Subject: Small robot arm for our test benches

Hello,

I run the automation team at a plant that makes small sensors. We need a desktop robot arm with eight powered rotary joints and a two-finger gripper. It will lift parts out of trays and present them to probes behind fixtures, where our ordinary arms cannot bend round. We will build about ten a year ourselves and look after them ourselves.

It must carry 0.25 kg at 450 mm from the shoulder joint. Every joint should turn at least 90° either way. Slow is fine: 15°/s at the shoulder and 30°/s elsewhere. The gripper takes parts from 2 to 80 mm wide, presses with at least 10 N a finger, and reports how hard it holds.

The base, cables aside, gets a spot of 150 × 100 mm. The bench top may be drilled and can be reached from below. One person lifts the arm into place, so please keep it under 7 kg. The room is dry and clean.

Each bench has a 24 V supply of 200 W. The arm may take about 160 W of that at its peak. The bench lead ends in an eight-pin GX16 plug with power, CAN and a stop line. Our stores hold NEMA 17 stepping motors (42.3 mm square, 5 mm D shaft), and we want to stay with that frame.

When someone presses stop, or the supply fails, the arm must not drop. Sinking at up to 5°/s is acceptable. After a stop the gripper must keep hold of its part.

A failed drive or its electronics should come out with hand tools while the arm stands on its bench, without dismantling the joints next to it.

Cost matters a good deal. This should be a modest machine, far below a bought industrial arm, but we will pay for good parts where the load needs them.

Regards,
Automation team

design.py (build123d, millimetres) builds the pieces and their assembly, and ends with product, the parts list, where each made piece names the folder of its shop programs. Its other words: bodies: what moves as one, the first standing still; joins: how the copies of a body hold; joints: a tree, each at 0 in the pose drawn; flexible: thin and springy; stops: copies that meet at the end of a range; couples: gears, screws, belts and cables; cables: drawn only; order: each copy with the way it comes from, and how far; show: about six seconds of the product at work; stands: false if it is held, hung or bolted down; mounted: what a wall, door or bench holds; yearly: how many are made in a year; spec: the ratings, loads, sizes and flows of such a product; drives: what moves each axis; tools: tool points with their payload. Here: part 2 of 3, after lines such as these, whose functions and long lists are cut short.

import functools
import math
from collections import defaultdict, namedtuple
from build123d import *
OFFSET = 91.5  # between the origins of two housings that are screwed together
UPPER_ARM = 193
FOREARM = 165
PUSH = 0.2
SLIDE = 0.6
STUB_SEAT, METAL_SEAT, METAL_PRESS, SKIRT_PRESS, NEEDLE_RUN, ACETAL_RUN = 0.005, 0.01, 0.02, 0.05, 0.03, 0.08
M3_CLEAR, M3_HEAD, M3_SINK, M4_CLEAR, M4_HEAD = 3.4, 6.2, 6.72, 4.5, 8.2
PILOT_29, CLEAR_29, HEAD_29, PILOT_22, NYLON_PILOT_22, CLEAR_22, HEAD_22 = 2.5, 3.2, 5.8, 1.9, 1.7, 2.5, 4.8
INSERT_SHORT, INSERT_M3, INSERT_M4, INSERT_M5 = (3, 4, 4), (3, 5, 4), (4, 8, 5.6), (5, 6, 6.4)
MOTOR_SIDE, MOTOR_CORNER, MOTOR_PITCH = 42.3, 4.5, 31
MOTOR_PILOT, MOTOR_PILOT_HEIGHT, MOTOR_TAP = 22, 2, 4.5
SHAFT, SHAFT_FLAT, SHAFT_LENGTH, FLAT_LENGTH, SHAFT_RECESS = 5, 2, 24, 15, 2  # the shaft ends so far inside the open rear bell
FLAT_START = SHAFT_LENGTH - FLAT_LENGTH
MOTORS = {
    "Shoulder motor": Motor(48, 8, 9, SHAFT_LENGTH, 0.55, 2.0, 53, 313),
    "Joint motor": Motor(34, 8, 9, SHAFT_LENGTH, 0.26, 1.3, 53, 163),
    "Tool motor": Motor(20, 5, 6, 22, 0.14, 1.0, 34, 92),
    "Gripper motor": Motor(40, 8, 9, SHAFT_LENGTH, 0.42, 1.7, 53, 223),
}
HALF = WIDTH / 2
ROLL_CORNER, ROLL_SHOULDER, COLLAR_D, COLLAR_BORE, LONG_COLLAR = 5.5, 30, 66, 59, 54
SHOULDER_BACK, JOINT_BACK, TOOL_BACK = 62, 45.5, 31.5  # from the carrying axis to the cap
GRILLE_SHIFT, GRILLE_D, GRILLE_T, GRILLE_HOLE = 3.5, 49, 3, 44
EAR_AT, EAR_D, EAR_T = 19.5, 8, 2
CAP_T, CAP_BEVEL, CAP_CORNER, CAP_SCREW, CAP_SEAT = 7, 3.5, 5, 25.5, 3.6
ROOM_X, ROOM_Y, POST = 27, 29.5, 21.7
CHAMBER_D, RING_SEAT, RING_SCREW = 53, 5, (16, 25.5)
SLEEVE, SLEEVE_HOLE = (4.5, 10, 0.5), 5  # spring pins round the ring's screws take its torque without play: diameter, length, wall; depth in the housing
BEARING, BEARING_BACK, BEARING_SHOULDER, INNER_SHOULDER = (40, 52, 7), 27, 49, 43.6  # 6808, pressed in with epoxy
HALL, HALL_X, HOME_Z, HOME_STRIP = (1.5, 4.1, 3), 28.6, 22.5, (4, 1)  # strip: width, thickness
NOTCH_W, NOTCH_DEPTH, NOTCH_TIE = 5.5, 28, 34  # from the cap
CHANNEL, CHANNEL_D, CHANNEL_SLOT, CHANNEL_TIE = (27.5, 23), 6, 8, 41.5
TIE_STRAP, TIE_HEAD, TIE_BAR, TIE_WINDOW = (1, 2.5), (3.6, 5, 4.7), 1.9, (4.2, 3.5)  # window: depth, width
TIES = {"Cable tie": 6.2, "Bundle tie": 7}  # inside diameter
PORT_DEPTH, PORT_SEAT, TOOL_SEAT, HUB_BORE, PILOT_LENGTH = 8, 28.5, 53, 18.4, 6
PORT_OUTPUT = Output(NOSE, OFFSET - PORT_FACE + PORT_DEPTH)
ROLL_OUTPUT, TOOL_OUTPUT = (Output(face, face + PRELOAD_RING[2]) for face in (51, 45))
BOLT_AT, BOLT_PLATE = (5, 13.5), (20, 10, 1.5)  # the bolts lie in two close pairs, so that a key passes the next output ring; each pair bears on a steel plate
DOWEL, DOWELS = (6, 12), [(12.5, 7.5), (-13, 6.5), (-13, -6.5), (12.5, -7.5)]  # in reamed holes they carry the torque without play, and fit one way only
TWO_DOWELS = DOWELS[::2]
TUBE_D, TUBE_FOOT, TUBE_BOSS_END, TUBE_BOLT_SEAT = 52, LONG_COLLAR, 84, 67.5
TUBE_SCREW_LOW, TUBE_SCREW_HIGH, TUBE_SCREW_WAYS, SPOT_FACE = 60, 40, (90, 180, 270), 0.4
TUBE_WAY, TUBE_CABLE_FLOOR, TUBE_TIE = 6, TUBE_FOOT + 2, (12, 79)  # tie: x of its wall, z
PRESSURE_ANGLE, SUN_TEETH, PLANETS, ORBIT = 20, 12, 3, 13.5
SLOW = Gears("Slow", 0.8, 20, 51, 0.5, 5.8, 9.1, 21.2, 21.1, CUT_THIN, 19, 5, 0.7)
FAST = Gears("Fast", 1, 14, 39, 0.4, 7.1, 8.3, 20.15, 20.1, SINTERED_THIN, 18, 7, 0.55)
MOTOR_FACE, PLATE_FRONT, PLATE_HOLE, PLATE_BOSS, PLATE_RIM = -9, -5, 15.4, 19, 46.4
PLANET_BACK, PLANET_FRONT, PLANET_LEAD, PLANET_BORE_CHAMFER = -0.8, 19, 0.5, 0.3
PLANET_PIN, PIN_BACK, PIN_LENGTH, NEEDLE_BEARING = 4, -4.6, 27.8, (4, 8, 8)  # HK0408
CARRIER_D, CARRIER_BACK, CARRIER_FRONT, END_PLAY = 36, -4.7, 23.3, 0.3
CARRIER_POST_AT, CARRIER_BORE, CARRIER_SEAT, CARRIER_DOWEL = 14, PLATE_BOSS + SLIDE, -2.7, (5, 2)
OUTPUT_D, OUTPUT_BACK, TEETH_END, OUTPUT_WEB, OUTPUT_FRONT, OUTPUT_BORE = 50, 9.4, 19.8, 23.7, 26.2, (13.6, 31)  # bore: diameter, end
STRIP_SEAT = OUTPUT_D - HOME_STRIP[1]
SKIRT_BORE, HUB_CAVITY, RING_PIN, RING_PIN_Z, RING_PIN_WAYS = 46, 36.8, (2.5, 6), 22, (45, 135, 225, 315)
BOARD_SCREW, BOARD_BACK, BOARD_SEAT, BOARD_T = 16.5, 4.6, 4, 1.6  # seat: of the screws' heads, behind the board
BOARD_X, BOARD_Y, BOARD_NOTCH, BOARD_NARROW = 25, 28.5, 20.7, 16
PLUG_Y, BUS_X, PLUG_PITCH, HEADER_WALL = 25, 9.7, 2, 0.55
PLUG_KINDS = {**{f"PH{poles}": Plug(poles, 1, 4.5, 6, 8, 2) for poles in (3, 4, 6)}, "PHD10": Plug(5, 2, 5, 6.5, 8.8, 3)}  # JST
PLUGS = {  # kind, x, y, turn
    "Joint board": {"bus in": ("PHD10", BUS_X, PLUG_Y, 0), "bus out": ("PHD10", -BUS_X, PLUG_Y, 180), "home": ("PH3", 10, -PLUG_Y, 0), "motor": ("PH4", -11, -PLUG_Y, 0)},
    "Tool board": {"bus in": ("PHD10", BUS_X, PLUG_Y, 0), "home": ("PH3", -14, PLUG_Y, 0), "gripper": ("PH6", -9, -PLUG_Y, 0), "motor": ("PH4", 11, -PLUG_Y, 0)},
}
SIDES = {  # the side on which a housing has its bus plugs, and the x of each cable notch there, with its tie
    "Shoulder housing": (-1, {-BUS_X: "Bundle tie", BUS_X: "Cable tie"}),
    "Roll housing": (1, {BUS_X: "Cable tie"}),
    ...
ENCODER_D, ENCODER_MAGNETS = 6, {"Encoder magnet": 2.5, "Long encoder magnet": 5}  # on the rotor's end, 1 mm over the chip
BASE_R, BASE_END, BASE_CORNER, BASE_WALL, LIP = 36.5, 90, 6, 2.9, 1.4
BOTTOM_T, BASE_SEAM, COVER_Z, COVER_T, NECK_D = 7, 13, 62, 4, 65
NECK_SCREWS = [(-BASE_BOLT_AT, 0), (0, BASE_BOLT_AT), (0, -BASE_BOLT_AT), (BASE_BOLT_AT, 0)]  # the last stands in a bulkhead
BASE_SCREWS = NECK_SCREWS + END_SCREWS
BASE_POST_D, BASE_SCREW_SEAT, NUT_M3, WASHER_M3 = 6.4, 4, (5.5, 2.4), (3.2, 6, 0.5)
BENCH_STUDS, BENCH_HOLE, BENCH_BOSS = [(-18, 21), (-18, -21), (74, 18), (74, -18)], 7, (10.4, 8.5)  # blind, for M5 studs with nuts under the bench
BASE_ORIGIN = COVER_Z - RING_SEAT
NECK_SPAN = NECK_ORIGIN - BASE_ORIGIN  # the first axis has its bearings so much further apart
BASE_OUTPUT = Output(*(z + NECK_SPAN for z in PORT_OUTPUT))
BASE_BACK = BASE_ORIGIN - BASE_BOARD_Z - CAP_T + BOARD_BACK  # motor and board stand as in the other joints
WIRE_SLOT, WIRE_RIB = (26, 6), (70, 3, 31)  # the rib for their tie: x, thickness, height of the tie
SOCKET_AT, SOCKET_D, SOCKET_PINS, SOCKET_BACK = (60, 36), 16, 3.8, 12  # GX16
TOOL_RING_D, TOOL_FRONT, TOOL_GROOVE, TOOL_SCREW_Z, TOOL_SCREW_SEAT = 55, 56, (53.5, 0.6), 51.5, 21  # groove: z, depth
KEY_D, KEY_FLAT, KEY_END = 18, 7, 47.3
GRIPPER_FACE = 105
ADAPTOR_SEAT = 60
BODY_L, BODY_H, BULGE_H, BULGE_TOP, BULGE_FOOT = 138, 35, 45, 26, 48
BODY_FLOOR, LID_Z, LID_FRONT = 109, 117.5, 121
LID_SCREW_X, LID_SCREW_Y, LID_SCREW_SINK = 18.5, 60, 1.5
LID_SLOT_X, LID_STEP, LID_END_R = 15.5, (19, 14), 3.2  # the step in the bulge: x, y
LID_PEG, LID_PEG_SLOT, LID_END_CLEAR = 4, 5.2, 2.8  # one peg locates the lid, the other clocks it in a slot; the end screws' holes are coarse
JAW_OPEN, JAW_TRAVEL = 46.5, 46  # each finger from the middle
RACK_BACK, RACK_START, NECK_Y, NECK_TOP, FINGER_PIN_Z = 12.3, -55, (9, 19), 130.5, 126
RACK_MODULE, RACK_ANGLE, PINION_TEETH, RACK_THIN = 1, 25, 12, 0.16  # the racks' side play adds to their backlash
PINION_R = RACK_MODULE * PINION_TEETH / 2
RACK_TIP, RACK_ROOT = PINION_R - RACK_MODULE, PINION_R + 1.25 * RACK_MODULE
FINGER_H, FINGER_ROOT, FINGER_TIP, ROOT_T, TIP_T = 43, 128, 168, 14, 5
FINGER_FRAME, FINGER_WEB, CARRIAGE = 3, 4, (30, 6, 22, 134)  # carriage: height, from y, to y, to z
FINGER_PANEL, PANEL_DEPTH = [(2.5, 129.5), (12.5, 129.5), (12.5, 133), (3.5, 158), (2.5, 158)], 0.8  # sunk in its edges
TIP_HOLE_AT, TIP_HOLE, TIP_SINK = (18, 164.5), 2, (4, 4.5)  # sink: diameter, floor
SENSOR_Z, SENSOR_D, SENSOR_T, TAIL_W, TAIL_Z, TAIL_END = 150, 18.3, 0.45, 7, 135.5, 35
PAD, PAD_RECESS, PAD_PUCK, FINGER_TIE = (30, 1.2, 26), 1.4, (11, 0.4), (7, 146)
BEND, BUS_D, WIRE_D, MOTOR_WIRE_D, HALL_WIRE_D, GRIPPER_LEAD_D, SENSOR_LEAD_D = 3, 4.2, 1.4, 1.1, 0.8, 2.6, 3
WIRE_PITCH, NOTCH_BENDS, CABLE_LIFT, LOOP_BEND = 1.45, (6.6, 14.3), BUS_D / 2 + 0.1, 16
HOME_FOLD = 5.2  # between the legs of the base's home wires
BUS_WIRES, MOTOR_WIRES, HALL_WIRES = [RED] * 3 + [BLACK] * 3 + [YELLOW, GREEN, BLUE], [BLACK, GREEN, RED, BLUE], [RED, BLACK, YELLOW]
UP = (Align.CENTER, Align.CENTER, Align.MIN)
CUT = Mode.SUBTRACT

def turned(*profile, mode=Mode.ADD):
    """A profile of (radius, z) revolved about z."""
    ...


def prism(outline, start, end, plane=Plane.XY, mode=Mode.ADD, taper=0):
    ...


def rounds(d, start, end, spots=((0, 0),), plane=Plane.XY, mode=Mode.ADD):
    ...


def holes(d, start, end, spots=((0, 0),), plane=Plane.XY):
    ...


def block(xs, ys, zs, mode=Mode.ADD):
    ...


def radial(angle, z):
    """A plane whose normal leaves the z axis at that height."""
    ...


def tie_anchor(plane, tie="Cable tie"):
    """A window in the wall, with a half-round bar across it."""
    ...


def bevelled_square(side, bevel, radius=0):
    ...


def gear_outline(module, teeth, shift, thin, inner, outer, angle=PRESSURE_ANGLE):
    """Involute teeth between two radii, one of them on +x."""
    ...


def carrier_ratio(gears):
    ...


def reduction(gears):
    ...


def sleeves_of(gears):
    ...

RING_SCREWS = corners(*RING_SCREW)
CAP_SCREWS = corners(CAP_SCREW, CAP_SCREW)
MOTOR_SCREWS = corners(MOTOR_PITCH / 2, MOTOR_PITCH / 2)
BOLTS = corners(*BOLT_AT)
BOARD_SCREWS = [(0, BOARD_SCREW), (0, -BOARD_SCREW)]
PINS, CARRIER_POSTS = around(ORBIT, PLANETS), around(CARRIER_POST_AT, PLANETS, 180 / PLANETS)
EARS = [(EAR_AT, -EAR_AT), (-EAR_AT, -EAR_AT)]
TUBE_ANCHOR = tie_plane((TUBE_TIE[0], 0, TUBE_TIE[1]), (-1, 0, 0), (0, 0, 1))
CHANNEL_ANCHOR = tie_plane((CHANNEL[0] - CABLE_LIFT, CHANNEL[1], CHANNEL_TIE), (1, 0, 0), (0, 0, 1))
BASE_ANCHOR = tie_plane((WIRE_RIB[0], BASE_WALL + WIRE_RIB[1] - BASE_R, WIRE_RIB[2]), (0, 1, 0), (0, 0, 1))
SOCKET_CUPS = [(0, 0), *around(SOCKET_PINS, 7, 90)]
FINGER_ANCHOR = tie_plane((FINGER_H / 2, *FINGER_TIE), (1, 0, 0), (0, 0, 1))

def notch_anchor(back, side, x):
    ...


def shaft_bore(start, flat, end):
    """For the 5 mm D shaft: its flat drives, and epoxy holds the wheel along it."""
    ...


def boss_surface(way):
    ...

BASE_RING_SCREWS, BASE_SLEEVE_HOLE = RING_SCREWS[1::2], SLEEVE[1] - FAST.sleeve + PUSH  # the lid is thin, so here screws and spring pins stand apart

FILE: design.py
def body_outline():
    with BuildSketch() as outline:
        RectangleRounded(BODY_H, BODY_L, 2.5)
        Polygon(*[(x * h / 2, y * w / 2) for x, y, h, w in ((1, -1, BODY_H, BULGE_FOOT), (1, -1, BULGE_H, BULGE_TOP), (1, 1, BULGE_H, BULGE_TOP), (1, 1, BODY_H, BULGE_FOOT),
                                                             (-1, 1, BODY_H, BULGE_FOOT), (-1, 1, BULGE_H, BULGE_TOP), (-1, -1, BULGE_H, BULGE_TOP), (-1, -1, BODY_H, BULGE_FOOT))], align=None)
        fillet(outline.vertices().filter_by(lambda v: abs(v.Y) < BULGE_FOOT), 8)
    return outline.sketch


LID_SCREWS, LID_END_SCREWS = [(LID_SCREW_X, 0), (-LID_SCREW_X, 0)], [(0, LID_SCREW_Y), (0, -LID_SCREW_Y)]
RACK_END = JAW_OPEN + NECK_Y[1]
LID_PEGS = [(0, 30), (0, -40)]


def make_gripper_body():
    """Takes the NEMA 17 face, and guides two opposed racks."""
    with BuildPart() as body:
        prism(body_outline(), GRIPPER_FACE, LID_Z)
        for side in (1, -1):
            block((side * (RACK_TIP - SLIDE / 2), side * (RACK_BACK + SLIDE / 2)), (side * (RACK_START - 1), side * RACK_END), (BODY_FLOOR, LID_Z), CUT)
        holes(2 * (PINION_R + RACK_MODULE) + 2, GRIPPER_FACE, LID_Z)
        holes(MOTOR_PILOT + PUSH, GRIPPER_FACE, GRIPPER_FACE + MOTOR_PILOT_HEIGHT + PUSH)
        holes(M3_CLEAR, GRIPPER_FACE, LID_Z, MOTOR_SCREWS)
        with BuildSketch() as pockets:
            with Locations(*[(x - math.copysign(2, x), y) for x, y in MOTOR_SCREWS]):
                SlotCenterToCenter(4, M3_HEAD - 0.2)
        prism(pockets.sketch, BODY_FLOOR, LID_Z, mode=CUT)
        holes(PILOT_29, BODY_FLOOR, LID_Z, LID_SCREWS)
        holes(PILOT_22, BODY_FLOOR - 1, LID_Z, LID_END_SCREWS)
        with BuildSketch() as seats:
            with Locations(LID_PEGS[0]):
                Circle((LID_PEG + PUSH) / 2)
            with Locations(LID_PEGS[1]):
                SlotOverall(LID_PEG_SLOT, LID_PEG + PUSH, rotation=90)
        prism(seats.sketch, LID_Z - 3, LID_Z, mode=CUT)
    return body.part


def make_gripper_lid():
    with BuildPart() as lid:
        prism(body_outline(), LID_Z, LID_FRONT)
        fillet(lid.edges().group_by(Axis.Z)[-1], 1)
        with BuildSketch() as ends:
            with Locations((0, LID_FRONT - BODY_H / 2)):
                RectangleRounded(BODY_L, BODY_H, LID_END_R)
        prism(ends.sketch, -BULGE_H, BULGE_H, Plane.YZ, Mode.INTERSECT)
        rounds(LID_PEG, LID_Z - 2.5, LID_Z, LID_PEGS)
        chamfer(lid.edges().group_by(Axis.Z)[0], 0.4)
        for side in (1, -1):
            block((side * (RACK_ROOT - SLIDE / 2), side * LID_SLOT_X), (side * (JAW_OPEN - JAW_TRAVEL + NECK_Y[0]), side * (RACK_END + SLIDE / 2)), (LID_Z, LID_FRONT), CUT)
            block((side * LID_STEP[0], side * BULGE_H), (side * LID_STEP[1], side * BULGE_FOOT), (LID_Z, LID_FRONT), CUT)
        holes(10, LID_Z, LID_FRONT)
        holes(CLEAR_29, LID_Z, LID_FRONT, LID_SCREWS)
        holes(HEAD_29, LID_FRONT - LID_SCREW_SINK, LID_FRONT, LID_SCREWS)
        holes(LID_END_CLEAR, LID_Z, LID_FRONT, LID_END_SCREWS)
        holes(HEAD_22, LID_FRONT - 2, LID_FRONT, LID_END_SCREWS)
    return lid.part


def make_pinion():
    with BuildPart() as pinion:
        prism(gear_outline(RACK_MODULE, PINION_TEETH, 0, RACK_THIN / 2, PINION_R - 1.25 * RACK_MODULE, PINION_R + RACK_MODULE, RACK_ANGLE), BODY_FLOOR + END_PLAY, LID_Z - END_PLAY)
        rounds(9, LID_Z - END_PLAY, LID_FRONT)
        shaft_bore(BODY_FLOOR + END_PLAY, GRIPPER_FACE + FLAT_START, LID_FRONT)
    return pinion.part


def make_rack():
    """y = 0 lies in its finger's gripping face."""
    with BuildPart() as rack:
        low, high, pitch, lean = BODY_FLOOR + END_PLAY, LID_Z - END_PLAY, math.pi * RACK_MODULE, math.tan(math.radians(RACK_ANGLE))
        block((RACK_TIP, RACK_BACK), (RACK_START, NECK_Y[1]), (low, high))
        block((RACK_ROOT, RACK_BACK), NECK_Y, (high, NECK_TOP))
        chamfer(rack.edges().group_by(Axis.Z)[-1], 0.5)
        gap = pitch / 4 + RACK_THIN / 2
        with BuildSketch() as gaps:
            with Locations(*[(PINION_R, k * pitch - JAW_OPEN) for k in range(-2, 18)]):
                Polygon((-1.5, -gap - 1.5 * lean + 0.02), (1.25, -gap + 1.25 * lean), (1.25, gap - 1.25 * lean), (-1.5, gap + 1.5 * lean - 0.02), align=None)
        prism(gaps.sketch, low, high, mode=CUT)
        holes(CLEAR_29, 0, RACK_BACK, [(sum(NECK_Y) / 2, FINGER_PIN_Z)], Plane.YZ)
    return rack.part


def finger(panels):
    """A wedge with a pocket in its back, on a carriage that a screw pins to the rack's neck."""
    height, near, far, top = CARRIAGE
    with BuildSketch() as wedge:
        Polygon((0, FINGER_ROOT), (ROOT_T, FINGER_ROOT), (ROOT_T, top), (TIP_T, FINGER_TIP), (0, FINGER_TIP), align=None)
        chamfer(wedge.vertices().group_by(Axis.Y)[-1], 0.8)
    prism(wedge.sketch, -FINGER_H / 2, FINGER_H / 2, Plane.YZ)
    block((-height / 2, height / 2), (near, far), (LID_FRONT + 0.4, top))
    frame = FINGER_H / 2 - FINGER_FRAME
    block((-frame, frame), (FINGER_WEB + 1, far), (top, FINGER_TIP - FINGER_FRAME), CUT)
    block((2 - frame, frame - 2), (FINGER_WEB, far), (top, FINGER_TIP - FINGER_FRAME - 2), CUT)
    for side in (1, -1):
        block((side * (frame - 2), side * FINGER_H), (5, 11), (FINGER_ROOT + 2, FINGER_ROOT + 4.5), CUT)
    with BuildSketch() as panel:
        Polygon(*FINGER_PANEL, align=None)
    for side in panels:
        prism(panel.sketch, side * (FINGER_H / 2 - PANEL_DEPTH), side * FINGER_H, Plane.YZ, CUT)
    block((RACK_ROOT - PUSH / 2, RACK_BACK + PUSH / 2), (NECK_Y[0] - PUSH / 2, NECK_Y[1] + PUSH / 2), (LID_FRONT, NECK_TOP), CUT)
    holes(SHAFT + 1, FINGER_ROOT, GRIPPER_FACE + SHAFT_LENGTH + 0.6, [(0, JAW_TRAVEL - JAW_OPEN)])  # clears the motor's shaft
    holes(CLEAR_29, RACK_ROOT, height / 2, [(sum(NECK_Y) / 2, FINGER_PIN_Z)], Plane.YZ)
    holes(PILOT_29, -3, RACK_ROOT, [(sum(NECK_Y) / 2, FINGER_PIN_Z)], Plane.YZ)


def make_finger():
    with BuildPart() as plain:
        finger((1, -1))
    return plain.part


def make_sensor_finger():
    with BuildPart() as sensing:
        finger((-1,))  # the other edge holds the lead's tie
        tips = [(TIP_HOLE_AT[1], side * TIP_HOLE_AT[0]) for side in (1, -1)]
        holes(TIP_HOLE, 0, ROOT_T, tips, Plane.ZX)
        holes(TIP_SINK[0], TIP_SINK[1], ROOT_T, tips, Plane.ZX)
        w, _, h = (size / 2 + SLIDE / 2 for size in PAD)
        block((-w, w), (0, PAD_RECESS), (SENSOR_Z - h, SENSOR_Z + h), CUT)
        block((-TAIL_W / 2 - 0.5, TAIL_W / 2 + 0.5), (0, PAD_RECESS), (TAIL_Z - 1, SENSOR_Z), CUT)
        block((-TAIL_W / 2 - 0.5, TAIL_W / 2 + 0.5), (0, ROOT_T), (TAIL_Z - 1, TAIL_Z + 1), CUT)
        tie_anchor(FINGER_ANCHOR)
    return sensing.part


def make_sensor_pad():
    """Its puck presses the force sensor's live area, inside the spacer ring."""
    with BuildPart() as pad:
        rounds(PAD_PUCK[0], 0, PAD_PUCK[1])
        with BuildSketch(Plane.XY.offset(PAD_PUCK[1])):
            RectangleRounded(PAD[0], PAD[2], 2)
        extrude(amount=PAD[1])
    return pad.part


# ================================================================ Boards

BOARD_HALF = [(BOARD_NARROW, -BOARD_Y), (BOARD_NOTCH, -BOARD_Y + BOARD_NOTCH - BOARD_NARROW), (BOARD_NOTCH, -BOARD_NOTCH), (BOARD_X, -BOARD_NOTCH),
              (BOARD_X, BOARD_NOTCH), (BOARD_NOTCH, BOARD_NOTCH), (BOARD_NOTCH, BOARD_Y)]
BOARD_OUTLINE = BOARD_HALF + [(-x, y) for x, y in BOARD_HALF[::-1]]
BOARD_RADIUS, BOARD_HOLE = 1, 3.2


def make_joint_board():
    """CAN node: stepper driver with its stop relay, magnetic encoder and the home sensor's input."""
    with BuildPart() as board:
        with BuildSketch() as outline:
            Polygon(*BOARD_OUTLINE, align=None)
            fillet(outline.vertices(), BOARD_RADIUS)
        extrude(amount=BOARD_T)
        holes(BOARD_HOLE, 0, BOARD_T, BOARD_SCREWS)
    return board.part


def make_tool_board():
    """The last node: it also drives the gripper, reads the force sensor and ends the bus."""
    return make_joint_board()


# ================================================================ Bought parts

def make_motor_bells(name):
    motor = MOTORS[name]
    with BuildPart() as bells:
        prism(bevelled_square(MOTOR_SIDE, MOTOR_CORNER), -motor.front, 0)
        prism(bevelled_square(MOTOR_SIDE, MOTOR_CORNER), -motor.length, motor.rear - motor.length)
        rounds(MOTOR_PILOT, 0, MOTOR_PILOT_HEIGHT)
        holes(SHAFT + 0.1, -motor.length, MOTOR_PILOT_HEIGHT)
        holes(8, -motor.length, 3 - motor.length)
        holes(3, -motor.front if name == "Gripper motor" else -MOTOR_TAP, 0, MOTOR_SCREWS)
        if name == "Gripper motor":
            holes(3.2, -motor.length, -motor.front, MOTOR_SCREWS)
        block((-3.2, 3.2), (-MOTOR_SIDE, 2 - MOTOR_SIDE / 2), (lead_height(name) - 1.3, lead_height(name) + 1.3), CUT)
    return bells.part


def lead_height(name):
    return 0.6 * MOTORS[name].rear - MOTORS[name].length


def make_motor_stator(name):
    motor = MOTORS[name]
    with BuildPart() as stator:
        prism(bevelled_square(MOTOR_SIDE, MOTOR_CORNER), motor.rear - motor.length, -motor.front)
        holes(22.4, -motor.length, 0)
        if name == "Gripper motor":
            holes(3.2, -motor.length, 0, MOTOR_SCREWS)
    return stator.part


def make_motor_rotor(name):
    motor = MOTORS[name]
    with BuildPart() as rotor:
        r, tail, low, high = SHAFT / 2, SHAFT_RECESS - motor.length, motor.rear - motor.length + 0.5, -motor.front - 0.5
        turned((0, tail), (r, tail), (r, low), (11, low), (11, high), (r, high), (r, motor.shaft - 0.3), (r - 0.3, motor.shaft), (0, motor.shaft))
        block((SHAFT_FLAT, SHAFT), (-SHAFT, SHAFT), (motor.shaft - FLAT_LENGTH, motor.shaft), CUT)
    return rotor.part


def make_ring(inside, outside, width):
    with BuildPart() as ring:
        rounds(outside, 0, width)
        holes(inside, 0, width)
    return ring.part


def make_inner_ring(size):
    bore, outside, width = size
    return make_ring(bore, bore + 0.32 * (outside - bore), width)


def make_outer_ring(size):
    bore, outside, width = size
    with BuildPart() as ring:
        r, lip, seal = outside / 2, (outside - 0.32 * (outside - bore)) / 2, (bore + 0.32 * (outside - bore)) / 2 + 0.05
        turned((lip, 0), (r - 0.3, 0), (r, 0.3), (r, width - 0.3), (r - 0.3, width), (lip, width), (lip, width - 0.3), (seal, width - 0.3), (seal, 0.3), (lip, 0.3))
    return ring.part


def make_screw(standard, d, length):
    with BuildPart() as screw:
        r = d / 2
        shank = [(0, -length), (0.1 * d, -length), (r, 0.8 * d - length)] if standard == "TAPPING" else [(0, -length), (r - 0.12 * d, -length), (r, 0.12 * d - length)]
        head = {"ISO4762": [(r, 0), (2.75, 0), (2.75, 2.7), (2.5, 3)],
                "ISO7380": [(r, 0), (3.8, 0), (3.8, 0.33), (3.3, 1.1), (2.5, 1.8), (1.55, 2.2)],
                "ISO10642": [(r, -1.86), (3.36, 0)],
                "ISO7045": [(r, 0), (2.8, 0), (2.8, 1.1), (2.4, 1.9), (1.6, 2.4)],
                "TAPPING": [(r, 0), (0.95 * d, 0), (0.95 * d, 0.48 * d), (0.62 * d, 0.83 * d)]}[standard]
        top = head[-1][1]
        turned(*shank, *head, (0, top))
        with BuildSketch() as drive:
            if standard in ("ISO7045", "TAPPING"):
                Rectangle(d, 0.22 * d)
                Rectangle(0.22 * d, d)
            else:
                RegularPolygon(1 if standard == "ISO10642" else 1.25, 6, major_radius=False)
        prism(drive.sketch, top - 0.42 * d, top, mode=CUT)
    return screw.part


def make_insert(size):
    with BuildPart() as insert:
        rounds(size[2], -size[1], 0)
        holes(size[0], -size[1], 0)
    return insert.part


def make_nut(d, flats, height):
    with BuildPart() as nut:
        with BuildSketch():
            RegularPolygon(flats / 2, 6, major_radius=False)
            Circle(d / 2, mode=CUT)
        extrude(amount=height)
    return nut.part


def make_rod(d, start, end, bevel):
    """Pins and magnets."""
    with BuildPart() as rod:
        rounds(d, start, end)
        chamfer(rod.edges().filter_by(GeomType.CIRCLE), bevel)
    return rod.part


def make_needle_bearing():
    """Cup and needles as one, as pressed in."""
    with BuildPart() as cup:
        bore, outside, width = NEEDLE_BEARING
        rounds(outside, 0, width)
        fillet(cup.edges().filter_by(GeomType.CIRCLE), 0.4)
        holes(bore + NEEDLE_RUN, 0, width)
    return cup.part


def make_sleeve():
    """As driven in."""
    with BuildPart() as pin:
        d, length, wall = SLEEVE
        turned((d / 2 - wall, 0), (d / 2 - wall / 2, 0), (d / 2, 0.6), (d / 2, length - 0.6), (d / 2 - wall / 2, length), (d / 2 - wall, length))
        block((-0.2, 0.2), (0, d), (0, length), CUT)
    return pin.part


def make_home_strip():
    """As laid in its groove: half a turn, from +x on."""
    with BuildPart() as strip:
        with BuildSketch(Plane.XZ) as section:
            with Locations(((STRIP_SEAT + HOME_STRIP[1]) / 2, HOME_Z)):
                Rectangle(*HOME_STRIP[::-1])
        revolve(section.sketch, axis=Axis.Z, revolution_arc=180)
    return strip.part


def make_tie(name):
    """Drawn shut about z, with its head on +x and its tail cut off."""
    with BuildPart() as tie:
        r, (thickness, width) = TIES[name] / 2, TIE_STRAP
        rounds(2 * (r + thickness), -width / 2, width / 2)
        with Locations((r + TIE_HEAD[0] / 2, 0, 0)):
            Box(*TIE_HEAD)
        holes(2 * r, -width, width)
    return tie.part


def make_home_sensor():
    with BuildPart() as sensor:
        Box(*HALL)
    return sensor.part


def make_force_sensor():
    with BuildPart() as sensor:
        film = (PAD_RECESS - SENSOR_T, PAD_RECESS)
        rounds(SENSOR_D, *film, [(SENSOR_Z, 0)], Plane.ZX)
        block((-TAIL_W / 2, TAIL_W / 2), film, (TAIL_Z, SENSOR_Z))
        block((-TAIL_W / 2, TAIL_W / 2), (film[0], TAIL_END), (TAIL_Z - SENSOR_T / 2, TAIL_Z + SENSOR_T / 2))
    return sensor.part


def header_length(plug):
    return PLUG_PITCH * (plug.poles - 1) + 3.9


def make_header(kind):
    """The slot in its wall keys the plug."""
    with BuildPart() as header:
        size = PLUG_KINDS[kind]
        Box(header_length(size), size.depth, size.header, align=UP)
        with Locations((0, 0, 1.2)):
            Box(header_length(size) - 2 * HEADER_WALL, size.depth - 2 * HEADER_WALL, size.header, align=UP, mode=CUT)
        block((-PLUG_PITCH * (size.poles - 2) / 2, PLUG_PITCH * (size.poles - 2) / 2), (0, size.depth), (2, size.header), CUT)
    return header.part


def make_plug(kind):
    with BuildPart() as plug:
        size = PLUG_KINDS[kind]
        x, y, key = header_length(size) / 2, size.depth / 2, PLUG_PITCH * (size.poles - 2) / 2 - 0.1
        block((HEADER_WALL - x + 0.05, x - HEADER_WALL - 0.05), (HEADER_WALL - y + 0.05, y - HEADER_WALL - 0.05), (1.2, size.header))
        block((-key, key), (0, y), (2.2, size.header))
        block((-x, x), (-y, y), (size.header, size.height))
        with Locations((0, 0, size.height)):
            with GridLocations(PLUG_PITCH, PLUG_PITCH, size.poles, size.rows):
                Box(1.5, 1.5, 1, mode=CUT)
    return plug.part


def make_bus_socket():
    with BuildPart() as shell:
        turned((0, -7.5), (8, -7.5), (8, -2.5), (9.5, -2.5), (9.5, 0), (8, 0), (8, 11.1), (7.6, 11.5), (6.6, 11.5), (6.6, 1), (0, 1))
        rounds(1, -SOCKET_BACK, 9.5, SOCKET_CUPS)
        block((-1.1, 1.1), (6, 7.2), (1, 11.5), CUT)
    return shell.part


# ================================================================ Axes

# pose: as drawn, from the arm standing upright; middle, swing: the range; carries: what the output holds, and how far away the next axis lies
Joint = namedtuple("Joint", "name housing back shift motor gears pose middle swing speed carries distance")
AXES = [
    Joint("base turn", None, BASE_BACK, None, "Joint motor", FAST, 94, 90, 170, 30, "port", OFFSET),
    Joint("shoulder", "Shoulder housing", SHOULDER_BACK, GRILLE_SHIFT, "Shoulder motor", SLOW, 24.5, 0, 100, 15, "port", OFFSET),
    Joint("upper arm roll", "Roll housing", JOINT_BACK, GRILLE_SHIFT, "Joint motor", SLOW, 0, 0, 170, 30, "Lower tube", UPPER_ARM),
    Joint("elbow", "Elbow housing", JOINT_BACK, 0, "Joint motor", SLOW, 95, 0, 150, 30, "port", OFFSET),
    Joint("forearm roll", "Roll housing", JOINT_BACK, GRILLE_SHIFT, "Joint motor", FAST, -1.5, 0, 120, 30, "Upper tube", FOREARM),
    Joint("wrist pitch", "Pitch housing", JOINT_BACK, 0, "Joint motor", FAST, 66.5, 0, 150, 45, "port", OFFSET),
    Joint("wrist turn", "Wrist housing", JOINT_BACK, GRILLE_SHIFT, "Joint motor", FAST, 91, 90, 120, 45, "port", OFFSET),
    Joint("tool roll", "Tool housing", TOOL_BACK, GRILLE_SHIFT, "Tool motor", FAST, 0, 0, 170, 60, "gripper", 0),
]
LINKS = ["base", "shoulder link", "upper arm root", "upper arm", "forearm root", "forearm", "wrist", "tool link", "gripper"]

BASE_FRAME = Pos(0, 0, BASE_ORIGIN) * Rot(0, 0, 180)
FRAMES = [BASE_FRAME * Pos(0, 0, NECK_SPAN)]  # of the neck and of each housing
for axis in AXES[:-1]:
    FRAMES.append(FRAMES[-1] * Rot(0, 0, axis.pose + 180 * (axis.carries == "port")) * Pos(0, 0, axis.distance) * Rot(0, 90, 0))
REDUCERS = [BASE_FRAME, *FRAMES[1:]]
OUTPUTS = [frame * Rot(0, 0, axis.pose) for frame, axis in zip(FRAMES, AXES)]
TOOL = OUTPUTS[-1]


def board_of(k):
    return "Tool board" if AXES[k].carries == "gripper" else "Joint board"


def side_of(k):
    return SIDES[AXES[k].housing][0]


def board_turn(k):
    return 90 - 90 * side_of(k) if k else 90


def facing(k):
    """The frame of an axis's motor and board, whose bus plugs lie on +y."""
    return REDUCERS[k] * Rot(0, 0, board_turn(k))


def board_height(back):
    return -back - CAP_T + BOARD_BACK


def plug_top(back, kind="PH4"):
    return board_height(back) + BOARD_T + PLUG_KINDS[kind].height


def output_of(k):
    """Its levels in the reducer's frame, and the piece that has the hub."""
    axis = AXES[k]
    if k == 0:
        return BASE_OUTPUT, "Base output ring"
    if axis.carries == "gripper":
        return TOOL_OUTPUT, "Tool output ring"
    if axis.carries == "port":
        return PORT_OUTPUT, "Slow hub" if axis.gears == SLOW else "Fast output ring"
    return ROLL_OUTPUT, "Roll hub" if axis.gears == SLOW else "Roll output ring"


# ================================================================ Fitting

PLACES, BODIES = defaultdict(list), defaultdict(list, base=[])
JOINS, JOINTS, COUPLES, DRIVES, STOPS, ORDER = [], [], [], [], [], []
X, Y, Z = Vector(1, 0, 0), Vector(0, 1, 0), Vector(0, 0, 1)


def point(frame, *xyz):
    return [round(v, 3) for v in (frame * Pos(*xyz)).position]


def way(frame, direction):
    return [round(v, 6) for v in (frame * Pos(direction)).position - frame.position]


def fit(piece, place, body):
    PLACES[piece].append(place)
    BODIES[body].append(f"{piece}-{len(PLACES[piece])}")
    return BODIES[body][-1]


def put(copies, frame=Location(), side=Z, travel=40):
    return {"put": [copies] if isinstance(copies, str) else copies, "from": way(frame, side), "travel": travel}


def group(name, steps, frame, side, travel):
    """Built aside, then fitted as one."""
    return [{"group": name, "steps": steps}, put("@" + name, frame, side, travel)]


def screws(piece, frame, spots, z, head, body, travel=45):
    """Screws whose heads bear on the level z and look up (1) or down (-1); gives the step that fits them."""
    return put([fit(piece, frame * Pos(x, y, z) * Rot(90 - 90 * head, 0, 0), body) for x, y in spots], frame, Z * head, travel)


def inserts(size, host, frame, spots, z, mouth, body):
    step = screws(f"Insert M{size[0]}x{size[1]}", frame, spots, z, mouth, body, 15)
    JOINS.extend([copy, host, "press"] for copy in step["put"])
    return step

def bearing(name, place, seat, shaft, fixed, moving):
    outer, inner = fit(name + " outer ring", place, fixed), fit(name + " inner ring", place, moving)
    JOINS.extend([[outer, seat, "press"], [inner, shaft, "press"]])
    return [outer, inner]


def motor(name, place, turn, fixed, moving):
    return [fit(name + " bells", place, fixed), fit(name + " stator", place, fixed), fit(name + " rotor", place * Rot(0, 0, turn), moving)]


def hinge(name, on, moves, frame, z=0, **more):
    JOINTS.append({"name": name, "type": "hinge", "on": on, "moves": moves, "at": point(frame, 0, 0, z), "axis": way(frame, Z), **more})


def fit_tie(host, frame, anchor, body, tie="Cable tie"):
    copy = fit(tie, frame * anchor.location * Pos(TIES[tie] / 2 - TIE_BAR, 0, 0), body)
    JOINS.append([copy, host, "tie"])
    return {"put": [copy], "in_place": "tied"}


def fit_board(piece, place, body):
    """A board on two screws, with its parts toward +z."""
    board = fit(piece, place, body)
    steps = [put(board, place), screws("Pan screw M3x8", place, BOARD_SCREWS, -BOARD_SEAT, -1, body), screws("Nut M3", place, BOARD_SCREWS, BOARD_T, 1, body)]
    for kind, x, y, turn in PLUGS[piece].values():
        pair = [fit(f"{half} {kind}", place * Pos(x, y, BOARD_T) * Rot(0, 0, turn), body) for half in ("Header", "Plug")]
        JOINS.append([pair[0], board, "solder"])
        steps.append(put(pair, place, Z, 10))
    return steps


def fit_home_sensor(host, frame, body):
    sensor = fit("Home sensor", frame * Pos(HALL_X - HALL[0] / 2, 0, HOME_Z), body)
    JOINS.append([sensor, host, "glue"])
    return {"put": [sensor], "path": [way(frame, -X * 10), way(frame, -Z * 95)]}


def fit_bolt_plates(host, frame, z, body, travel):
    plates = [fit("Bolt plate", frame * Pos(0, side * BOLT_AT[1], z - BOLT_PLATE[2]), body) for side in (1, -1)]
    JOINS.extend([plate, host, "glue"] for plate in plates)
    return put(plates, frame, Z, travel)


def fit_hub(k, host):
    """Bearings, hub and output ring of an axis; gives their steps, and the piece with the ring's teeth."""
    axis, frame, body, (output, piece) = AXES[k], REDUCERS[k], LINKS[k + 1], output_of(k)
    turned_out = frame * Rot(0, 0, axis.pose)
    ring = core = fit(piece, turned_out, body)
    rear, front = (bearing("Output bearing", frame * Pos(0, 0, z), host, core, LINKS[k], body) for z in (BEARING_BACK, output.bearing - BEARING[2]))
    steps = [put(core)]
    if axis.gears == SLOW:
        ring = fit("Slow output ring", turned_out, body)
        JOINS.append([ring, core, "press"])
        steps.append(put(ring, frame, -Z, 15))
        for angle in RING_PIN_WAYS:
            place = turned_out * radial(angle, RING_PIN_Z).offset(STRIP_SEAT / 2 - RING_PIN[1] - 0.05).location
            steps.append(put(pin := fit("Ring pin", place, body), place, Z, 10))
            JOINS.extend([pin, piece, "press"] for piece in (core, ring))
    else:
        steps.append(inserts(INSERT_M4, core, turned_out, BOLTS, output.end, 1, body))
    dowels = [fit("Dowel", turned_out * Pos(x, y, output.end - DOWEL[1] / 2), body) for x, y in (DOWELS if piece == "Slow hub" else TWO_DOWELS)]
    # The strip's end passes the sensor in the middle of the range, so the sensor always tells which way home lies
    laid = turned_out * Rot(0, 0, 180 - axis.middle)
    strip = fit("Home strip", laid, body)
    JOINS.extend([[strip, ring, "glue"], *([dowel, core, "press"] for dowel in dowels)])
    steps += [put(dowels, frame, Z, 10), put(strip, laid, Y, 30)]
    hinge(axis.name, LINKS[k], body, frame, output.bearing - BEARING[2], range=[axis.middle - axis.swing - axis.pose, axis.middle + axis.swing - axis.pose])
    # A tube through the empty front seat backs the rear inner ring while the hub goes in. The front bearing follows, pressed on both rings, with the hub backed from behind
    return [put(rear, frame, -Z, 100), *group(axis.name + " output", steps, frame, -Z, 135), put(front, frame, Z, 25)], ring


def fit_gears(k, host, ring):
    """Carrier, planets, fixed ring and motor of an axis: they slide in and out from behind, at any tooth; gives the steps."""
    axis, frame, link = AXES[k], REDUCERS[k], LINKS[k]
    name, gears, cage, slow = axis.name, axis.gears, axis.name + " carrier", axis.gears == SLOW
    turn = axis.pose * reduction(gears)
    orbit, spin = turn / carrier_ratio(gears), -gears.fixed / gears.planet
    carried, angles = frame * Rot(0, 0, orbit), [orbit + n * 360 / PLANETS for n in range(PLANETS)]

    body, plate = (fit(piece, carried, cage) for piece in (("Slow carrier", "Slow carrier plate") if slow else ("Carrier", "Carrier plate")))
    stub = [fit(f"Carrier bearing {half} ring", frame * Pos(0, 0, OUTPUT_WEB), owner) for half, owner in (("outer", LINKS[k + 1]), ("inner", cage))]
    pins = [fit("Planet pin", carried * Pos(x, y, PIN_BACK), cage) for x, y in PINS]
    JOINS.extend([[stub[1], body, "press"], *([pin, cheek, "press"] for pin in pins for cheek in (body, plate))])
    wheel = fit(gears.kind + " sun", frame * Rot(0, 0, turn), name + " sun")
    hinge(name + " sun", link, name + " sun", frame)
    hinge(cage, link, cage, frame)
    steps = [put(body), put(stub, frame, Z, 10), put(pins, frame, -Z)]
    for n, angle in enumerate(angles, 1):
        seat, owner = frame * Rot(0, 0, angle) * Pos(ORBIT, 0, 0) * Rot(0, 0, spin * angle), f"{name} planet {n}"
        copy = fit(gears.kind + " planet", seat, owner)
        hinge(owner, cage, owner, seat, (PLANET_BACK + PLANET_FRONT) / 2)
        if n == 1:
            COUPLES.append({"follows": cage, "drive": name, "ratio": reduction(gears) / carrier_ratio(gears), "between": [copy, ring], "planet": True})
            COUPLES.append({"follows": name + " sun", "drive": cage, "ratio": carrier_ratio(gears), "between": [wheel, copy], "planet": True})
        COUPLES.append({"follows": owner, "drive": name + " sun", "ratio": spin / carrier_ratio(gears), "between": [copy, wheel], "planet": True})
        if slow:
            needles = [fit("Planet bearing", seat * Pos(0, 0, z), owner) for z in (PLANET_BACK + END_PLAY, PLANET_FRONT - END_PLAY - NEEDLE_BEARING[2])]
            JOINS.extend([needle, copy, "press"] for needle in needles)
            steps += group(owner, [put(copy), put(needles[0], frame, -Z, 12), put(needles[1], frame, Z, 12)], frame, -Z, 40)
        else:
            steps.append(put(copy, frame, -Z))
    screw, seat = ("Countersunk screw M3x10", CARRIER_BACK) if slow else ("Tapping screw 2.2x9.5", CARRIER_SEAT)
    steps += [put(plate, frame, -Z, 10), screws(screw, carried, CARRIER_POSTS, seat, -1, cage)]

    fixed = fit(gears.kind + " fixed ring", frame, link)
    sleeves = [fit("Ring sleeve", frame * Pos(x, y, RING_SEAT - gears.sleeve) * Rot(0, 0, math.degrees(math.atan2(y, x)) - 90), link) for x, y in sleeves_of(gears)]
    JOINS.extend([sleeve, piece, "press"] for sleeve in sleeves for piece in (fixed, host))

    parts = motor(axis.motor, facing(k) * Pos(0, 0, MOTOR_FACE), turn - board_turn(k), link, name + " sun")
    disc = "Long encoder magnet" if axis.motor == "Shoulder motor" else "Encoder magnet"
    magnet = fit(disc, frame * Pos(0, 0, MOTOR_FACE - MOTORS[axis.motor].length + SHAFT_RECESS - ENCODER_MAGNETS[disc]), name + " sun")
    JOINS.extend([[wheel, parts[2], "glue"], [magnet, parts[2], "glue"]])
    drive = [put(parts), put(fit("Motor plate", frame, link), frame), screws("Countersunk screw M3x8", frame, MOTOR_SCREWS, PLATE_FRONT, 1, link), put(wheel, frame), put(magnet, frame, -Z, 10)]
    # A stepper is rated at half its holding torque
    torque = MOTORS[axis.motor].torque * reduction(gears) * gears.efficiency
    DRIVES.append({"joint": name, "by": parts[1:], "rated": round(torque / 2, 1), "peak": round(torque * 0.9, 1), "speed": axis.speed, "brake": False})
    return [*group(cage, steps, frame, -Z, 100), *group(name + " fixed ring", [put(fixed), put(sleeves, frame, Z, 12)], frame, -Z, 80), *group(name + " motor", drive, frame, -Z, 85)]


def fit_base():
    """For motor or board the six long bolts come out; the bottom plate stands off far enough to reach its plugs, and the arm lifts off in one piece with its neck."""
    world, body = Location(), "base"
    bottom, shell, cover = (fit(piece, world, body) for piece in ("Bottom plate", "Base shell", "Base cover"))
    wall = Pos(SOCKET_AT[0], BASE_R - BASE_WALL, SOCKET_AT[1]) * Rot(-90, 0, 0)
    ORDER.extend([put(bottom), inserts(INSERT_M5, bottom, world, BENCH_STUDS, 0, -1, body), *fit_board(board_of(0), facing(0) * Pos(0, 0, board_height(BASE_BACK)), body)])
    ORDER.extend(group("shell", [put(shell), put(fit("Bus socket", wall, body), wall, -Z, 20), put(fit("Bus socket nut", wall * Pos(0, 0, BASE_WALL), body), wall, Z, 15)], world, Z, 30))
    ORDER.append(fit_tie(shell, world, BASE_ANCHOR, body, "Bundle tie"))

    neck = [put(cover), inserts(INSERT_SHORT, cover, BASE_FRAME, BASE_RING_SCREWS, RING_SEAT, -1, body), fit_home_sensor(cover, BASE_FRAME, body)]
    output, ring = fit_hub(0, cover)
    neck += [*output, *fit_gears(0, cover, ring), screws("Socket screw M3x18", BASE_FRAME, BASE_RING_SCREWS, MOTOR_FACE, -1, body)]
    nuts = [Pos(x, y, COVER_Z + COVER_T) * Rot(0, 0, math.degrees(math.atan2(y, x))) for x, y in BASE_SCREWS]
    neck += [put(fit("Nut M3", place, body), place, X, 10) for place in nuts[:len(NECK_SCREWS)]]
    ORDER.extend([*group("neck", neck, world, Z, 70), put([fit("Washer M3", Pos(x, y, BASE_SCREW_SEAT), body) for x, y in BASE_SCREWS], world, -Z, 10),
                  screws("Socket screw M3x65", world, BASE_SCREWS, BASE_SCREW_SEAT, -1, body, 70),
                  put([fit("Nut M3", place, body) for place in nuts[len(NECK_SCREWS):]], world, Z, 10)])


def tube_planes(z):
    return [(angle, radial(angle, z).location) for angle in TUBE_SCREW_WAYS]


def fit_output(k):
    """The preload ring of an axis, and its flange and tube if it has them."""
    axis, frame, body = AXES[k], OUTPUTS[k], LINKS[k + 1]
    ORDER.append(put(fit("Preload ring", REDUCERS[k] * Pos(0, 0, output_of(k)[0].bearing), body), frame, Z, 20))
    if axis.carries == "gripper":
        ORDER.extend([put(fit("Tool flange", frame, body), frame, Z, 15), screws("Button screw M4x16", frame, BOLTS, TOOL_SEAT, 1, body)])
    elif axis.carries != "port":
        flange, link = fit("Tube flange", frame, body), fit(axis.carries, frame, body)
        JOINS.append([link, flange, "glue"])
        steps = [inserts(INSERT_M3, flange, frame * plane, [(0, 0)], boss_surface(angle), 1, body) for angle, plane in tube_planes(TUBE_SCREW_LOW)]
        ORDER.extend([*group(axis.name + " flange", [put(flange), *steps, fit_bolt_plates(flange, frame, TUBE_BOLT_SEAT, body, 25)], frame, Z, 20),
                      screws("Button screw M4x25", frame, BOLTS, TUBE_BOLT_SEAT, 1, body), fit_tie(flange, frame, TUBE_ANCHOR, body), put(link, frame, Z, 35)])
        ORDER.extend(screws("Pan screw M3x10", frame * plane, [(0, 0)], TUBE_D / 2 - SPOT_FACE, 1, body, 15) for _, plane in tube_planes(TUBE_SCREW_LOW))


def fit_joint(k):
    """A housing with its hub goes onto the output before it; gears, motor and board follow from the cap's end, and come out again with the arm standing."""
    axis, frame, body, before, carrying = AXES[k], FRAMES[k], LINKS[k], AXES[k - 1], OUTPUTS[k - 1]
    housing, name, (side, notches) = fit(axis.housing, frame, body), axis.name, SIDES[axis.housing]
    ready = [put(housing), inserts(INSERT_M3, housing, frame, RING_SCREWS, RING_SEAT + SLEEVE_HOLE, -1, body), inserts(INSERT_M3, housing, frame, CAP_SCREWS, -axis.back, -1, body),
             fit_home_sensor(housing, frame, body)]
    if before.carries == "port":
        seat = OFFSET - PORT_SEAT + BOLT_PLATE[2]
        ready.append(fit_bolt_plates(housing, carrying, seat, body, 70))
        fixing = [screws("Button screw M4x16", carrying, BOLTS, seat, 1, body, 85)]
    else:
        JOINS.append([housing, before.carries + "-1", "glue"])
        planes = [(angle, carrying * plane) for angle, plane in tube_planes(before.distance - TUBE_SCREW_HIGH)]
        ready += [inserts(INSERT_M3, housing, plane, [(0, 0)], boss_surface(angle), 1, body) for angle, plane in planes]
        fixing = [screws("Pan screw M3x10", plane, [(0, 0)], TUBE_D / 2 - SPOT_FACE, 1, body, 15) for _, plane in planes]
    output, ring = fit_hub(k, housing)
    ORDER.extend([*group(name + " housing", ready + output, frame, -X, 35), *fixing, *fit_gears(k, housing, ring),
                  screws("Socket screw M3x25", frame, RING_SCREWS, MOTOR_FACE, -1, body, 85)])

    cap_at = frame * Pos(0, 0, -axis.back - CAP_T)
    lid = [put(fit("Cap", cap_at, body)), *fit_board(board_of(k), facing(k) * Pos(0, 0, board_height(axis.back)), body)]
    grille_at = frame * Plane(origin=(-HALF, 0, axis.shift), x_dir=(0, -1, 0), z_dir=(-1, 0, 0)).location
    ORDER.extend([*group(name + " cap", lid, frame, -Z, 15), screws("Socket screw M3x8", cap_at, CAP_SCREWS, CAP_SEAT, -1, body, 20),
                  put(fit("Grille", grille_at, body), grille_at, Z, 10), screws("Tapping screw 2.9x9.5", grille_at, EARS, EAR_T, 1, body, 15)])
    # The ties are drawn shut last: till then the cables slide, and the cap stands off far enough to reach its plugs
    ORDER.extend(fit_tie(housing, frame, notch_anchor(axis.back, side, x), body, tie) for x, tie in notches.items())
    if axis.carries != "port":
        ORDER.append(fit_tie(housing, frame, CHANNEL_ANCHOR, body))


def fit_gripper():
    body, face = "gripper", TOOL * Pos(0, 0, GRIPPER_FACE) * Rot(0, 0, 90)
    adaptor, tray, lid = (fit(piece, TOOL, body) for piece in ("Motor adaptor", "Gripper body", "Gripper lid"))
    parts, pinion = motor("Gripper motor", face, -90, body, "pinion"), fit("Pinion", TOOL, "pinion")
    sides = [TOOL * radial(angle, TOOL_SCREW_Z).location for angle in (0, 180)]
    JOINS.append([pinion, parts[2], "glue"])
    hinge("grip", body, "pinion", TOOL, BODY_FLOOR, range=[-math.degrees(JAW_TRAVEL / PINION_R), 0])
    DRIVES.append({"joint": "grip", "by": parts[1:], "rated": MOTORS["Gripper motor"].torque / 2, "peak": 0.38, "speed": 360, "brake": False})
    racks, fingers = [], []
    for jaw, piece, frame in (("near jaw", "Sensor finger", NEAR_JAW), ("far jaw", "Finger", FAR_JAW)):
        racks.append(rack := fit("Rack", frame, jaw))
        steps = [put(tip := fit(piece, frame, jaw))]
        if piece == "Sensor finger":
            sensor, pad = fit("Force sensor", frame, jaw), fit("Sensor pad", frame * Pos(0, PAD_RECESS - SENSOR_T, SENSOR_Z) * Rot(90, 0, 0), jaw)
            JOINS.extend([[sensor, tip, "glue"], [pad, sensor, "glue"]])
            fingers += group("sensor finger", [*steps, put(sensor, frame, -Y), put(pad, frame, -Y, 10)], frame, Z, 15)
            fingers.append(fit_tie(tip, frame, FINGER_ANCHOR, jaw))
        else:
            fingers.append(put(tip, frame, Z, 15))
        fingers.append(screws("Tapping screw 2.9x16", frame * Plane.YZ.location, [(sum(NECK_Y) / 2, FINGER_PIN_Z)], CARRIAGE[0] / 2, 1, jaw, 20))
        JOINTS.append({"name": jaw, "type": "slide", "on": body, "moves": jaw, "at": point(frame, RACK_ROOT, 0, LID_Z - 4), "axis": way(frame, Y), "range": [-JAW_TRAVEL, 0]})
        COUPLES.append({"follows": jaw, "drive": "grip", "ratio": math.radians(PINION_R), "between": [rack, pinion]})
        STOPS.extend([{"joint": jaw, "at": 0, "between": [rack, tray]}, {"joint": jaw, "at": -JAW_TRAVEL, "between": [rack, lid]}])
    hand = [put(adaptor), *(inserts(INSERT_SHORT, adaptor, side, [(0, 0)], KEY_D / 2 - 0.3, 1, body) for side in sides), put(parts, TOOL),
            screws("Socket screw M3x40", TOOL, MOTOR_SCREWS, ADAPTOR_SEAT, -1, body, 50), put(tray, TOOL), screws("Socket screw M3x8", TOOL, MOTOR_SCREWS, BODY_FLOOR, 1, body),
            put(pinion, TOOL), put(racks, TOOL), put(lid, TOOL), screws("Tapping screw 2.9x9.5", TOOL, LID_SCREWS, LID_FRONT - LID_SCREW_SINK, 1, body),
            screws("Tapping screw 2.2x9.5", TOOL, LID_END_SCREWS, LID_FRONT - 2, 1, body), *fingers]
    ORDER.extend([*group("gripper", hand, TOOL, Z, 15), *(screws("Socket screw M3x16", side, [(0, 0)], TOOL_SCREW_SEAT, 1, body, 25) for side in sides)])


NEAR_JAW, FAR_JAW = TOOL * Pos(0, JAW_OPEN, 0), TOOL * Rot(0, 0, 180) * Pos(0, JAW_OPEN, 0)
fit_base()
fit_output(0)
for number in range(1, len(AXES)):
    fit_joint(number)
    fit_output(number)
fit_gripper()


# ================================================================ Wiring

def cable(d, finish, *runs):
    """Each run is (body, frame, corners); a corner is rounded to BEND diameters, or to a fourth number where it hangs free."""
    marks = [(body, (frame * Pos(*spot[:3])).position, (*spot, BEND * d)[3]) for body, frame, spots in runs for spot in spots]
    legs = [(b[1] - a[1]).normalized() for a, b in zip(marks, marks[1:])]
    through = [(*marks[0][:2], legs[0])]
    for (body, at, radius), before, after in zip(marks[1:], legs, legs[1:]):
        half = math.radians(before.get_angle(after)) / 2
        lead, sag = radius * math.tan(half), radius / math.cos(half) - radius
        through += [(body, at - before * lead, before), (body, at + (after - before).normalized() * sag, (before + after).normalized()), (body, at + after * lead, after)]
    through.append((*marks[-1][:2], legs[-1]))
    return {"d": d, "finish": finish, "through": [[body, point(Pos(at), 0, 0, 0), way(Location(), heading)] for body, at, heading in through]}


def inside(k, *spots):
    return LINKS[k], FRAMES[k], spots


def through_notch(k, way):
    """From the plug where the bus comes in (1) or goes out (-1), out of the housing's side and along it under the tie."""
    side, back = side_of(k), AXES[k].back
    x, y, face, z = way * side * BUS_X, side * PLUG_Y, side * (HALF + CABLE_LIFT), plug_top(back, "PHD10")
    return [(x, y, z), (x, y, z + NOTCH_BENDS[0]), (x, face, z + NOTCH_BENDS[1]), (x, face, NOTCH_TIE - back + 16)]


def to_the_front(k, d, x, kind, aside=0, rise=7.5):
    """From a plug past the reducer to the housing's front."""
    z = plug_top(AXES[k].back, kind)
    return [(x, PLUG_Y, z), (x, PLUG_Y, z + 2.5 * d), (CHANNEL[0], CHANNEL[1] + aside, z + 2.5 * d + rise)]


def bus_over(k, loop):
    """Hangs in a loop from one housing's tie to the next one's."""
    return cable(BUS_D, "black rubber", inside(k, *through_notch(k, -1), *[(*spot, LOOP_BEND) for spot in loop]), inside(k + 1, *through_notch(k + 1, 1)[::-1]))


def bus_up_tube(k, loop):
    """Loops round the collar to the tie in the tube's foot, lies in one turn in the tube so that the next cap can come off, and leaves by that housing's spigot."""
    side, z, entry, x = side_of(k + 1), plug_top(AXES[k + 1].back, "PHD10"), TUBE_CABLE_FLOOR + CABLE_LIFT, TUBE_TIE[0] - CABLE_LIFT
    low, high = TUBE_BOSS_END + 2.5, TUBE_BOSS_END + 29
    turn = [(x, 0, high), (-17.5, 0, high), (-17.5, 4 * side, low), (16, 8 * side, low)]
    arrival = [(25, 2 * side, -12.5), (24, 18 * side, -16), (16.5, (PLUG_Y + 1) * side, -20), (side * BUS_X, PLUG_Y * side, z + 9 - 2 * side), (side * BUS_X, PLUG_Y * side, z)]
    return cable(BUS_D, "black rubber", inside(k, *to_the_front(k, BUS_D, -BUS_X, "PHD10"), (*CHANNEL, LONG_COLLAR + 8)),
                 (LINKS[k + 1], OUTPUTS[k], [*loop, (40, 0, entry), (x, 0, entry), *turn]), inside(k + 1, *arrival))


def motor_wire(k, n):
    """One of four, from the rear bell into the plug, in a loop that lets the board come off."""
    lane, pin, axis, z = 1.3 * (n - 1.5), PLUG_PITCH * (n - 1.5), AXES[k], plug_top(AXES[k].back)
    x, start, y = PLUGS[board_of(k)]["motor"][1] + pin, MOTOR_FACE + lead_height(axis.motor), -PLUG_Y - lane
    aside, top = math.copysign(0.6, x), min(z + 28, MOTOR_FACE - 2)
    spots = [(lane, 2 - MOTOR_SIDE / 2, start), (lane + aside, y, start), (lane + aside, y, top), (x, y, top), (x, -PLUG_Y, z)]
    return cable(MOTOR_WIRE_D, MOTOR_WIRES[n], (LINKS[k], facing(k), spots))


def home_wire(k, n):
    """One of three, down the sensor's groove, through a loop that lets the board come off, and round the motor's corner to the plug."""
    lane, pin, groove, foot = 1.27 * (n - 1), PLUG_PITCH * (n - 1), HALL_X - 1, HOME_Z - HALL[2] / 2
    z, (_, x, y, _) = plug_top(AXES[k].back), PLUGS[board_of(k)]["home"]
    if k == 0:
        # In the base the loop is folded flat beside the motor, each wire in its own layer
        layer, level, top = y + 1 + lane, lane - 4, MOTOR_FACE - 2
        inner, middle, outer = (x + pin + leg * HOME_FOLD for leg in range(3))
        spots = [(lane, -groove, foot), (lane, -groove, level), (outer, layer, level), (outer, layer, z + 1), (middle, layer, z + 1), (middle, layer, top), (inner, layer, top), (inner, y, z)]
        return cable(HALL_WIRE_D, HALL_WIRES[n], (LINKS[k], facing(k), spots))
    x, y = side_of(k) * x, side_of(k) * y
    side, gap = math.copysign(1, y), (MOTOR_SIDE / 2 + ROOM_X) / 2
    low, top, back = z - 2 + lane, min(z + 16, -18) + lane, side * (9 - lane)
    spots = [(groove, side * lane, foot), (groove, side * lane, MOTOR_FACE - 1.5), (gap, side * lane, MOTOR_FACE - 6), (gap, side * lane, low), (gap, back, low), (gap, back, top),
             (gap, side * 17, top), (18.5, side * (ROOM_Y - 3), top), (min(x - pin, 13), side * (ROOM_Y - 1), top), (x - pin, y, z)]
    return cable(HALL_WIRE_D, HALL_WIRES[n], inside(k, *spots))


def bundled(n):
    """The place of one of nine wires in three rows, and along and across its plug."""
    return WIRE_PITCH * (n % 3 - 1), WIRE_PITCH * (n // 3 - 1), PLUG_PITCH * (n // 2 - 2), PLUG_PITCH * (0.5 - n % 2)


def socket_wire(n, colour):
    """From a solder cup of the socket, where two of the red ones share one, through the bulkhead to the first board."""
    (u, v, pin, row), (across, up), top = bundled(n), SOCKET_CUPS[max(n - 1, 0)], BASE_ORIGIN + plug_top(BASE_BACK, "PHD10")
    x, z, y, level = SOCKET_AT[0] + across, SOCKET_AT[1] - up, -BUS_X - pin, SOCKET_AT[1] - 0.75 * row
    spots = [(x, BASE_R - BASE_WALL - SOCKET_BACK, z), (x, 14, z), (SOCKET_AT[0] + pin, 4, level), (SOCKET_AT[0] + pin, y, level), (PLUG_Y + row, y, level), (PLUG_Y + row, y, top)]
    return cable(WIRE_D, colour, ("base", Location(), spots))


def base_wire(n, colour):
    """One of the nine loose wires from the base to the shoulder."""
    (u, v, pin, row), lift = bundled(n), WIRE_PITCH + WIRE_D / 2 + 0.1
    slot_y, slot_z, z = 2.6 * (n - 4), COVER_Z - WIRE_SLOT[1] / 2, plug_top(SHOULDER_BACK, "PHD10")
    x, y, face = WIRE_RIB[0] - v, BASE_ANCHOR.origin.Y + lift + u, -HALF - lift - v
    out, lane, level = PLUG_Y - row, BUS_X + pin, 26 + 0.75 * row
    base = [(out, lane, BASE_ORIGIN + plug_top(BASE_BACK, "PHD10")), (out, lane, level), (44 + pin, lane, level), (44 + pin, y, 22 + v), (x, y, 22 + v), (x, y, 52), (79, slot_y, slot_z),
            (96, slot_y, slot_z, 10), (130 + 4 * n, 8 - 2.5 * n, 38 - n, 16 + 1.5 * n), (144 + 2.5 * n, 14 - n, 82 + 2 * n, 36)]
    arm = [(18 - 2 * n, -88 - 2 * n, 14 + slot_y, 22), (u - BUS_X, face, -10, 12), (u - BUS_X, face, z + 17 - v), (u - BUS_X, -PLUG_Y - v, z + 10 - v),
           (-pin - BUS_X, -PLUG_Y - row, z + 2.5), (-pin - BUS_X, -PLUG_Y - row, z)]
    return cable(WIRE_D, colour, ("base", Location(), base), inside(1, *arm))


GRIPPER_PLUG = side_of(7) * PLUGS["Tool board"]["gripper"][1]
GRIPPER_LEAD, FINGER_LEAD = GRIPPER_FACE + lead_height("Gripper motor"), (FINGER_H / 2 + SENSOR_LEAD_D / 2 + 0.6, FINGER_TIE[0])
